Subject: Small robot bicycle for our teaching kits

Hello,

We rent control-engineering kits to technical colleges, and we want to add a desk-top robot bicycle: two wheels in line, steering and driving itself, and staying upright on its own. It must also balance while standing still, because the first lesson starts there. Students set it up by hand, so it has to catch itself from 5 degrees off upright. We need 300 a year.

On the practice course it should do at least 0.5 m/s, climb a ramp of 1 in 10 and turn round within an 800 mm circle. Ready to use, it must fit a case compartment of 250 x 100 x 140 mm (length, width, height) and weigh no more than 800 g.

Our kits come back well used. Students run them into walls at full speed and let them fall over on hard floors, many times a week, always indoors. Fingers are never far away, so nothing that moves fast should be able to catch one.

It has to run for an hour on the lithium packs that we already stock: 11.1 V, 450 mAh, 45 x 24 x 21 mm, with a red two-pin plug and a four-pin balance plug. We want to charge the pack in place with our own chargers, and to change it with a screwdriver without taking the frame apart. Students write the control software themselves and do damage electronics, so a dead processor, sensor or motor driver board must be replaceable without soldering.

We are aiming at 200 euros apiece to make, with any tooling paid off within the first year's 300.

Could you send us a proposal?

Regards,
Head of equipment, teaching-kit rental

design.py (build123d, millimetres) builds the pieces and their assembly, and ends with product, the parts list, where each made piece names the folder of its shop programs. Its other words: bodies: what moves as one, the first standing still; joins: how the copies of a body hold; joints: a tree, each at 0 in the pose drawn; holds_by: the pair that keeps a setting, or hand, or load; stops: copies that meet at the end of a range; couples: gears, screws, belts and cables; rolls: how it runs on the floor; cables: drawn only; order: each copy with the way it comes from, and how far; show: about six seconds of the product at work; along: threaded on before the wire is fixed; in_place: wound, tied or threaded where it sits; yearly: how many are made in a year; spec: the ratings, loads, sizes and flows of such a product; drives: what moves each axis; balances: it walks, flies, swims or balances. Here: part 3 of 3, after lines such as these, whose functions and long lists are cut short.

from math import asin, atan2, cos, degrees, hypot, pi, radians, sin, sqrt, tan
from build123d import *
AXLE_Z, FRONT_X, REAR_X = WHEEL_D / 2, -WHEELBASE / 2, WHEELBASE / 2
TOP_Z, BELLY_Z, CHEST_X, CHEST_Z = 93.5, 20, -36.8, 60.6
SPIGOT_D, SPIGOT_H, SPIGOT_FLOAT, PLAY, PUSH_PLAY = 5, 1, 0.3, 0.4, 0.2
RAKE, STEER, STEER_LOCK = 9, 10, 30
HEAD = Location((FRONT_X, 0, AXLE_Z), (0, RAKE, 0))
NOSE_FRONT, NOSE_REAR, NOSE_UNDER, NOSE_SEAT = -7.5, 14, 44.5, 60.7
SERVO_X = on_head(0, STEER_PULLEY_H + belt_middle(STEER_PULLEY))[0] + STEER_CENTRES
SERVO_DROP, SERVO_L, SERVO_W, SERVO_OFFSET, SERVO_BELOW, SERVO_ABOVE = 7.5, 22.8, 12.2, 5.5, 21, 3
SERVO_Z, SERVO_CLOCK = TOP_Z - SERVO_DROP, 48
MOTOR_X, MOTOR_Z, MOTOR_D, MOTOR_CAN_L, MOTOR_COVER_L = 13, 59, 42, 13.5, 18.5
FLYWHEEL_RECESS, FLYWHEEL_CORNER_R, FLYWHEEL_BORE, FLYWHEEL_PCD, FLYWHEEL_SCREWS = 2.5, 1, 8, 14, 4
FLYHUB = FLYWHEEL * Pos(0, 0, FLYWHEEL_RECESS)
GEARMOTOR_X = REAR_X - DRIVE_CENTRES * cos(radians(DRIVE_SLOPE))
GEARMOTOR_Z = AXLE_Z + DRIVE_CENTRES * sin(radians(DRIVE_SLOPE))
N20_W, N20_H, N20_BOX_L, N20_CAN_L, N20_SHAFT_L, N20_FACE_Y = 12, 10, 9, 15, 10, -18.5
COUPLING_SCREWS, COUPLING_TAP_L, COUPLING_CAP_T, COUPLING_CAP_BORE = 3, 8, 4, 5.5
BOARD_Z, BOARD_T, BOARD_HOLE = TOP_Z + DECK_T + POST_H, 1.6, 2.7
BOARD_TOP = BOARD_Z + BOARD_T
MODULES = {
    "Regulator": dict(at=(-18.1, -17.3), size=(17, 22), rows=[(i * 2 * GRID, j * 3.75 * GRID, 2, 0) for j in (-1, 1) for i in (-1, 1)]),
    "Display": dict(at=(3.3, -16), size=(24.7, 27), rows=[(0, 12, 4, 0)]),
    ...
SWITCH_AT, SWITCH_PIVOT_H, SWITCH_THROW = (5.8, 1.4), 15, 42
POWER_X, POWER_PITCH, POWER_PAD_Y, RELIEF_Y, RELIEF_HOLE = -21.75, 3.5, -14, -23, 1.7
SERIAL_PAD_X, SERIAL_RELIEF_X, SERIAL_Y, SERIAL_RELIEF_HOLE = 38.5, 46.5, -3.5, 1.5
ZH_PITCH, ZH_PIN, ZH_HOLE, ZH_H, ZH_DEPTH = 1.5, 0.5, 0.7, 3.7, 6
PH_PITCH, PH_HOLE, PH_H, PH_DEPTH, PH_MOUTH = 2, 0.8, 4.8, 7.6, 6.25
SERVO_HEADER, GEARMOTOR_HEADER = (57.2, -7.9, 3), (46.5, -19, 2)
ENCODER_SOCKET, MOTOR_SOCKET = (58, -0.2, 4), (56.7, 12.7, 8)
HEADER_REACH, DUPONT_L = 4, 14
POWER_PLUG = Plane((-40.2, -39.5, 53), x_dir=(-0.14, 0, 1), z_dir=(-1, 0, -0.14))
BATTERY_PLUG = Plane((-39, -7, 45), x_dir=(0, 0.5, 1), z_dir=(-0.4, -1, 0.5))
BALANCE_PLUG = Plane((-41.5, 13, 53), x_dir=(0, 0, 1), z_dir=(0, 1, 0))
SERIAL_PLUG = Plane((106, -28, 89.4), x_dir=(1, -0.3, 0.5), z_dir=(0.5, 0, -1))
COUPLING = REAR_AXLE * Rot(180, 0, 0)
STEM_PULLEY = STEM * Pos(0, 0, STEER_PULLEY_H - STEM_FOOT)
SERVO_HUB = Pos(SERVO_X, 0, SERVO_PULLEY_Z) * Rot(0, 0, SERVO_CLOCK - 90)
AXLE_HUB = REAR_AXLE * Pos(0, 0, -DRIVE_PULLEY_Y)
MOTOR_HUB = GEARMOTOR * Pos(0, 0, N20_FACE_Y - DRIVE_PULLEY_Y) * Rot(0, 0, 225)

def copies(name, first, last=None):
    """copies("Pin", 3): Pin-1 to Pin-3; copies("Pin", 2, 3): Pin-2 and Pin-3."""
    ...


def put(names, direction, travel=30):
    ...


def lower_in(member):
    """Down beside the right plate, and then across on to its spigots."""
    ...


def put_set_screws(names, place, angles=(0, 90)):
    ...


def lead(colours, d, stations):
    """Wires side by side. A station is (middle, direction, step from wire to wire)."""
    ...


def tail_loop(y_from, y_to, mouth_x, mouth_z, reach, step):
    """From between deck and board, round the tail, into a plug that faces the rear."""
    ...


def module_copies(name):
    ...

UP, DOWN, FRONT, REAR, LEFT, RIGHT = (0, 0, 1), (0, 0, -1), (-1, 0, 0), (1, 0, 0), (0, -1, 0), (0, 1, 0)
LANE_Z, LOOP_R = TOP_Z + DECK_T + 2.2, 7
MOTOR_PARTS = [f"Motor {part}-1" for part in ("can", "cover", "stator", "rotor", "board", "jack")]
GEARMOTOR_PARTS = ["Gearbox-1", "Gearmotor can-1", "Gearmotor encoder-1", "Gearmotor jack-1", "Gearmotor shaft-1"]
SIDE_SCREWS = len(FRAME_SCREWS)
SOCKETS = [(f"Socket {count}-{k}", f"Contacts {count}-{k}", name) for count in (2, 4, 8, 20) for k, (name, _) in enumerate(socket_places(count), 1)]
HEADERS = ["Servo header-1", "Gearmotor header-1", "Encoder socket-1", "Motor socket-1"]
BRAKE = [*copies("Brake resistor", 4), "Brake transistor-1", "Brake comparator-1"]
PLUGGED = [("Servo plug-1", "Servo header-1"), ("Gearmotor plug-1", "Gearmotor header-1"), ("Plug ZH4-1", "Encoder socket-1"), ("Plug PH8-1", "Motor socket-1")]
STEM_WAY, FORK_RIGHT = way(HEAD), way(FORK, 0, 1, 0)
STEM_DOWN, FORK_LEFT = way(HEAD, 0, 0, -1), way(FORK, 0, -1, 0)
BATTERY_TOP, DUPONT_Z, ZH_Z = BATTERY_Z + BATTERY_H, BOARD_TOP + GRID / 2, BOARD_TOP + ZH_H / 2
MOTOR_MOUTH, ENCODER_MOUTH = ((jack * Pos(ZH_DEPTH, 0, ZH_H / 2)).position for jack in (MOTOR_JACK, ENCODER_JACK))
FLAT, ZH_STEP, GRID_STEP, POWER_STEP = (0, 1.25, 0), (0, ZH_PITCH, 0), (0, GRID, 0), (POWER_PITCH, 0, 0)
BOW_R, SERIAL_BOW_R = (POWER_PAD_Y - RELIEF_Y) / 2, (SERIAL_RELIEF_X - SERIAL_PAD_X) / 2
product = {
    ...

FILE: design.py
    # Set screws, the axle nut and the screws of motor, flywheel, coupling and adapter go in with medium threadlocker.
    "joins": [
        *[[ring, seat, "press"] for ring, seat in zip(copies("Flanged bearing outer", 4), ["Head block-1", "Head block-1", "Left plate-1", "Right plate-1"])],
        *[[ring, "Wheel hub-1", "press"] for ring in copies("Wheel bearing outer", 2)],
        ["Axle clip-1", "Rear axle-1", "snap"],
        # The stem's foot is bedded in epoxy, which takes up its play in the socket.
        ["Stem-1", "Fork-1", "glue"],
        # The pad is sticky on both sides.
        ["Battery pad-1", "Battery tray-1", "glue"], ["Battery-1", "Battery pad-1", "glue"],
        *[[part, "Carrier board-1", "solder"] for part in [contacts for _, contacts, _ in SOCKETS] + HEADERS + BRAKE + ["Switch body-1"]],
        ["Core jumpers-1", "Core board-1", "solder"], ["Booster capacitors-1", "Booster board-1", "solder"],
        # Modules and plugs are held by sprung contacts and ribs, and pull out by hand
        *[[f"{name} pins-1", contacts, "press"] for _, contacts, name in SOCKETS],
        *[[plug, socket, "press"] for plug, socket in PLUGGED + [("Plug ZH8-1", "Motor jack-1"), ("Plug ZH6-1", "Gearmotor jack-1")]],
    ],
    "joints": [
        {"name": "steering", "type": "hinge", "on": "frame", "moves": "fork", "at": list((HEAD * Pos(0, 0, NOSE_UNDER)).position), "axis": STEM_WAY,
         "range": [-STEER_LOCK - STEER, STEER_LOCK - STEER]},
        {"name": "front wheel", "type": "hinge", "on": "fork", "moves": "front wheel", "at": [FRONT_X, 0, AXLE_Z], "axis": FORK_LEFT},
        {"name": "servo shaft", "type": "hinge", "on": "frame", "moves": "servo shaft", "at": [SERVO_X, 0, TOP_Z], "axis": UP},
        {"name": "flywheel", "type": "hinge", "on": "frame", "moves": "flywheel", "at": [MOTOR_X, 0, MOTOR_Z], "axis": REAR},
        {"name": "rear wheel", "type": "hinge", "on": "frame", "moves": "rear wheel", "at": [REAR_X, 0, AXLE_Z], "axis": LEFT},
        {"name": "gearmotor shaft", "type": "hinge", "on": "frame", "moves": "gearmotor shaft", "at": [GEARMOTOR_X, N20_FACE_Y, GEARMOTOR_Z], "axis": LEFT},
        {"name": "switch", "type": "hinge", "on": "frame", "moves": "switch lever", "at": [*SWITCH_AT, BOARD_TOP + SWITCH_PIVOT_H], "axis": RIGHT,
         "range": [0, 2 * SWITCH_THROW], "holds_by": ["Switch lever-1", "Switch body-1"]},
    ],
    "stops": [{"joint": "switch", "at": angle, "between": ["Switch lever-1", "Switch body-1"]} for angle in (0, 2 * SWITCH_THROW)],
    "couples": [
        # The steering pulley leans with the stem and the servo's stands upright, so this belt runs skew and is a wearing part.
        {"follows": "servo shaft", "drive": "steering", "between": ["Servo pulley-1", "Steering pulley-1"], "belt": "Steering belt-1"},
        {"follows": "gearmotor shaft", "drive": "rear wheel", "between": ["Motor pulley-1", "Axle pulley-1"], "belt": "Drive belt-1"},
    ],
    "drives": [
        {"joint": "steering", "by": ["Servo case-1", "Servo output-1"], "rated": 0.1, "peak": 0.28, "speed": 400},
        {"joint": "flywheel", "by": ["Motor can-1", "Motor rotor-1"], "rated": 0.02, "peak": 0.055, "speed": 36600},
        {"joint": "rear wheel", "by": ["Gearbox-1", "Gearmotor shaft-1"], "rated": 0.07, "peak": 0.15, "speed": 1100},
    ],
    "balances": True,
    "rolls": {"along": FRONT, "wheels": [["front wheel", "Tyre-1"], ["rear wheel", "Tyre-2"]], "driven_by": "rear wheel"},
    # Rails: 11.1 V from the battery through the two red plugs, a resettable fuse and a 45 A MOSFET. The toggle switch works its gate, and so stops all drives.
    #   The rail carries about 0.4 A, and 4.8 A if all drives start at once; the flywheel's share of that dies away in half a second.
    #   The fuse holds 1.5 A and trips at a lasting 3 A, which is what the red plugs bear for good.
    #   24 V 2 A from the step-up module, which draws up to 4 A through two 3 A contacts a pole; 5 V 3 A from the step-down module; 3.3 V 0.15 A from the core board.
    # Balance motor: 24 V, 1.5 A at stall, built-in driver; PWM, direction, brake, 5 V and the two encoder lines share the eight-wire lead, on a 2 A plug at the board.
    #   A second resettable fuse holds 0.5 A and trips at a lasting 1 A, which guards the motor's own 1.5 mm socket if the wheel is blocked.
    #   Slowing the wheel feeds back 9 W at most: a shunt brake on the board takes 11 W, and holds the rail at about 26 V.
    # Servo: 5 V, 0.7 A at stall, pulse from the core board, three-wire lead.
    # Gearmotor: 11.1 V, 0.75 A at stall, channel A of the TB6612, two-wire lead; its encoder has 3.3 V and two lines in the four-wire lead.
    # Attitude sensor and display: I2C; radio: serial; all in sockets on the carrier board.
    # The loose lead at the tail takes the serial adapter that loads the firmware: two data lines, 3.3 V and ground.
    # The battery's two short leads come out behind the front wheel, the balance charger's on the right, and leave downward with the tray.
    "cables": [
        *lead(["#b5202e", "black"], 1.5, [
            ((POWER_X, POWER_PAD_Y, BOARD_TOP), UP, POWER_STEP), ((POWER_X, RELIEF_Y + BOW_R, BOARD_TOP + BOW_R), LEFT, POWER_STEP),
            ((POWER_X, RELIEF_Y, BOARD_TOP), DOWN, POWER_STEP), ((POWER_X, RELIEF_Y, BOARD_Z), DOWN, POWER_STEP),
            ((POWER_X + 0.5, RELIEF_Y - BOW_R, BOARD_Z - BOW_R), (0.3, -1, 0), (3, 0, 0)), ((-18.5, -33, 95.5), (0.5, -1, -0.7), (1.8, 0, 0)),
            ((-15, -37, 86), (0, -0.2, -1), (1.7, 0, 0)), ((-21.8, -39.5, 67.6), (-0.6, 0, -0.8), (0.3, -1.2, 1.2)), (POWER_PLUG.origin, POWER_PLUG.z_dir, POWER_PLUG.x_dir * 2.5)]),
        *lead(["#b5202e", "black"], 1.5, [
            ((-25, 6, BATTERY_TOP), (-0.3, 0, 1), (0, 1.7, 0)), ((-31, 5.5, 42), (-1, -0.2, 0.2), (0, 1.2, 1.2)), (BATTERY_PLUG.origin, BATTERY_PLUG.z_dir, BATTERY_PLUG.x_dir * 2.5)]),
        *lead(["#5a2a1c", "#c8242c", "#e07a1e"], 1.15, [
            ((SERVO_X + SERVO_OFFSET + SERVO_L / 2, -3, SERVO_Z - SERVO_BELOW + 2), REAR, FLAT), ((-22, -5, 73), (0, -0.5, 1), FLAT), ((-22, -11, 84), (0, -0.3, 1), FLAT),
            ((-21.5, -12, TOP_Z - 0.5), UP, FLAT), ((-15, -14, LANE_Z), (1, -0.5, 0), FLAT), ((5, -24, LANE_Z), REAR, FLAT), ((19, -17.5, LANE_Z), REAR, FLAT), ((40, -22, LANE_Z), REAR, FLAT),
            *tail_loop(-11, SERVO_HEADER[1], SERVO_HEADER[0] + HEADER_REACH + DUPONT_L, DUPONT_Z, 86, FLAT)[:-2],
            ((SERVO_HEADER[0] + HEADER_REACH + DUPONT_L, SERVO_HEADER[1], DUPONT_Z), FRONT, GRID_STEP)]),
        *lead(["#e07a1e", "grey", "#2c7a4b", "#e8b820", "white", "#2a4fd0", "black", "#c8242c"], 1, [
            (MOTOR_MOUTH, UP, ZH_STEP), ((MOTOR_MOUTH.X, 2, TOP_Z), UP, FLAT), ((MOTOR_MOUTH.X + 5, 3, LANE_Z), (1, 0.3, 0), FLAT), ((25, 19, LANE_Z), REAR, FLAT),
            ((48, 16.5, LANE_Z), (1, -0.2, 0), FLAT), *tail_loop(MOTOR_SOCKET[1] + 0.5, MOTOR_SOCKET[1], MOTOR_SOCKET[0] + PH_MOUTH + 2, BOARD_TOP + PH_H / 2, 84, (0, PH_PITCH, 0))]),
        *lead(["#c8242c", "grey"], 1, [
            (ENCODER_MOUTH - Vector(2 * ZH_PITCH, 0, 0), UP, (ZH_PITCH, 0, 0)), (ENCODER_MOUTH + Vector(-2 * ZH_PITCH, 0, 2), UP, (ZH_PITCH, 0, 0)),
            ((42, 2, LANE_Z - 1.4), LEFT, (1.2, 0, 0)), ((43, -10, LANE_Z - 1.5), (0.3, -1, 0), (1.2, 0.3, 0)), ((53, -19, LANE_Z - 1.4), REAR, FLAT),
            *tail_loop(GEARMOTOR_HEADER[1], GEARMOTOR_HEADER[1], GEARMOTOR_HEADER[0] + HEADER_REACH + DUPONT_L, DUPONT_Z, 80, (0, 2, 0))]),
        *lead(["black", "#2c7a4b", "#e8b820", "#2a4fd0"], 1, [
            (ENCODER_MOUTH + Vector(ZH_PITCH, 0, 0), UP, (ZH_PITCH, 0, 0)), ((52.5, 6.5, LANE_Z - 1.2), (1, -0.7, 0.1), (-0.3, -1.3, 0)),
            *tail_loop(ENCODER_SOCKET[1], ENCODER_SOCKET[1], ENCODER_SOCKET[0] + ZH_DEPTH, ZH_Z, 81, (0, -ZH_PITCH, 0))]),
        *lead(["#e8b820", "white", "#c8242c", "black"], 1.25, [
            ((SERIAL_PAD_X, SERIAL_Y, BOARD_TOP), UP, GRID_STEP), ((SERIAL_RELIEF_X - SERIAL_BOW_R, SERIAL_Y, BOARD_TOP + SERIAL_BOW_R), REAR, GRID_STEP),
            ((SERIAL_RELIEF_X, SERIAL_Y, BOARD_TOP), DOWN, GRID_STEP), ((SERIAL_RELIEF_X, SERIAL_Y, BOARD_Z + 1), DOWN, GRID_STEP),
            ((SERIAL_RELIEF_X + SERIAL_BOW_R, SERIAL_Y, LANE_Z + 0.3), REAR, GRID_STEP), ((63, 2.5, LANE_Z + 1.4), (1, 0.4, 0.1), (-0.3, 1.3, 0)),
            ((72, 3.9, 103), (1, 0, 0.5), (-0.6, 0.1, 1.2)), ((80.5, 3, 106.4), (1, -0.7, 0.3), (0.2, 0.9, 0.9)), ((86, -9, 107), (1, -1.8, -0.2), (1.1, 0.7, 0.2)), ((96, -24, 99.5), (1, -0.9, -1.1), (1.1, 0.5, 0.6)), (SERIAL_PLUG.origin, SERIAL_PLUG.z_dir, SERIAL_PLUG.x_dir * PH_PITCH)]),
        *lead(["black", "#2a4fd0", "#e8b820", "#c8242c"], 1.25, [
            ((-25, -4, BATTERY_TOP), UP, (0, -1.3, 0)), ((-28, -3, 50), (-0.6, 0.2, 0.8), (0.6, -0.9, 0.8)), ((-38, 4, 53), (-0.6, 0.8, 0), (0, 0, 1.6)),
            (BALANCE_PLUG.origin, BALANCE_PLUG.z_dir, BALANCE_PLUG.x_dir * 2.5)]),
    ],
    "order": [
        {"group": "head", "steps": [
            {"put": ["Head block-1"]},
            put(["Flanged bearing outer-1", "Flanged bearing inner-1"], STEM_WAY), put(["Flanged bearing outer-2", "Flanged bearing inner-2"], STEM_DOWN)]},
        {"group": "servo", "steps": [
            {"put": ["Servo mount-1"]}, put(["Servo case-1", "Servo output-1"], DOWN, 40), put(copies("Servo screw", 2), UP), put(copies("Servo nut", 2), DOWN, 40)]},
        {"group": "battery", "steps": [{"put": ["Battery tray-1"]}, put("Battery pad-1", UP), put("Battery-1", UP)]},
        {"group": "balance drive", "steps": [
            {"put": MOTOR_PARTS}, put("Bulkhead-1", REAR), put(copies("Motor screw", 3), REAR), put("Flywheel hub-1", REAR),
            *put_set_screws(copies("Hub set screw", 2), FLYHUB), put("Flywheel-1", REAR), put(copies("Flywheel screw", FLYWHEEL_SCREWS), REAR), put("Plug ZH8-1", UP)]},
        {"group": "gearmotor", "steps": [
            {"put": ["Cradle-1"]}, put(GEARMOTOR_PARTS, DOWN), put("Cradle cap-1", DOWN), put(copies("Cap screw", 2), DOWN), put("Plug ZH6-1", UP)]},
        {"group": "rear wheel", "steps": [
            {"put": ["Wheel hub-2", "Tyre-2"]}, put("Coupling-1", RIGHT), put("Coupling cap-1", LEFT), put(copies("Coupling screw", COUPLING_SCREWS), LEFT)]},
        {"group": "front wheel", "steps": [
            {"put": ["Wheel hub-1", "Tyre-1"]},
            put(["Wheel bearing outer-1", "Wheel bearing inner-1"], FORK_LEFT), put(["Wheel bearing outer-2", "Wheel bearing inner-2"], FORK_RIGHT),
            put("Axle sleeve-1", FORK_LEFT), put("Axle sleeve-2", FORK_RIGHT)]},
        {"group": "fork", "steps": [
            {"put": ["Fork-1"]}, put("Stem-1", STEM_WAY), put("@front wheel", STEM_DOWN, 60),
            put("Axle washer-2", FORK_RIGHT), put("Axle bolt-1", FORK_RIGHT, 60), put("Axle washer-1", FORK_LEFT), put("Axle nut-1", FORK_LEFT)]},
        {"group": "axle", "steps": [{"put": ["Rear axle-1"]}, put("Axle clip-1", REAR, 15)]},
        {"group": "board", "steps": [
            {"put": ["Carrier board-1"]}, *[put([socket, contacts], UP) for socket, contacts, _ in SOCKETS], *[put(part, UP) for part in HEADERS + BRAKE],
            put(["Switch body-1", "Switch lever-1"], UP), put("Sensor post-1", UP), put("Nylon screw-1", DOWN)]},
        {"put": ["Right plate-1"]},
        put("@head", LEFT, 50), lower_in("@servo"), put("@balance drive", LEFT, 50), put("@gearmotor", LEFT, 50),
        # Up beside the right plate, round the cradle's cap, and then across on to its spigots
        {"put": ["Flywheel shield-1"], "path": [[0, -SPIGOT_H - PLAY, 0], [0, 0, -60]]}, lower_in("Deck-1"),
        put(copies("Frame screw", SIDE_SCREWS + 1, 2 * SIDE_SCREWS), RIGHT),
        put("Flywheel cover-2", RIGHT), put(copies("Cover screw", 3, 4), RIGHT),
        put("Left plate-1", LEFT), put(copies("Frame screw", SIDE_SCREWS), LEFT),
        put("Flywheel cover-1", LEFT), put(copies("Cover screw", 2), LEFT),
        put("@battery", DOWN, 40), put(copies("Tray screw", 4), LEFT), put(copies("Tray screw", 5, 8), RIGHT),
        put("Guard-1", LEFT), put(copies("Guard screw", 2), LEFT), put("Guard-2", RIGHT), put(copies("Guard screw", 3, 4), RIGHT),
        put(["Flanged bearing outer-3", "Flanged bearing inner-3"], LEFT), put(["Flanged bearing outer-4", "Flanged bearing inner-4"], RIGHT),
        put("@rear wheel", REAR, 60), put("@axle", RIGHT, 70), *put_set_screws(["Hub set screw-3"], COUPLING),
        put("@board", UP), put(copies("Board screw", 4), DOWN, 15), put(copies("Board nut", 4), UP),
        *[put(plug, REAR) for plug, _ in PLUGGED], *[put(module_copies(name), UP) for name in MODULES], put("Nylon screw-2", UP),
        put("Spacer ring-1", LEFT), put("Axle pulley-1", LEFT), put("Motor pulley-1", LEFT),
        # The endless belt is looped round both pulleys, and the three go on together
        {"put": ["Drive belt-1"], "in_place": "wound"},
        *put_set_screws(copies("Set screw M3", 3, 4), AXLE_HUB), *put_set_screws(copies("Set screw M3", 2), MOTOR_HUB),
        put("@fork", STEM_DOWN, 60), put("Lock washer-1", STEM_WAY), put("Servo adapter-1", UP), put("Adapter screw-1", UP),
        put("Steering pulley-1", STEM_WAY), put("Servo pulley-1", UP),
        # The endless belt is looped round both pulleys, and the three go on together, with the servo mount slid forward
        {"put": ["Steering belt-1"], "in_place": "wound"},
        *put_set_screws(copies("Set screw M4", 2), STEM_PULLEY), *put_set_screws(copies("Set screw M4", 3, 4), SERVO_HUB),
        # These plugs come crimped to their leads, and hang on them
        put("Power plug-1", LEFT), put("Battery plug-1", list(BATTERY_PLUG.z_dir)), put("Balance plug-1", RIGHT), put("Serial plug-1", REAR),
    ],
    "show": [
        {"move": {"switch": 2 * SWITCH_THROW}, "seconds": 0.4},
        {"move": {"flywheel": 900, "steering": -STEER}, "seconds": 1},
        {"move": {"flywheel": -450, "rear wheel": 300}, "seconds": 1.4},
        {"move": {"flywheel": 600, "steering": -STEER_LOCK - STEER}, "seconds": 0.8},
        {"move": {"flywheel": -600, "steering": STEER_LOCK - STEER}, "seconds": 1},
        {"move": {"flywheel": 300, "steering": -STEER}, "seconds": 0.6},
        {"move": {"flywheel": 0, "rear wheel": 0}, "seconds": 1.4},
    ],
    # The load is a bump against a wall at full speed.
    "spec": {"size": [225, 96, None], "grams": 720, "volts": 11.1, "run_hours": 1,
             "loads": [{"on": "Axle bolt-1", "newtons": 117, "way": REAR, "at": [FRONT_X, 0, AXLE_Z]}]},
}
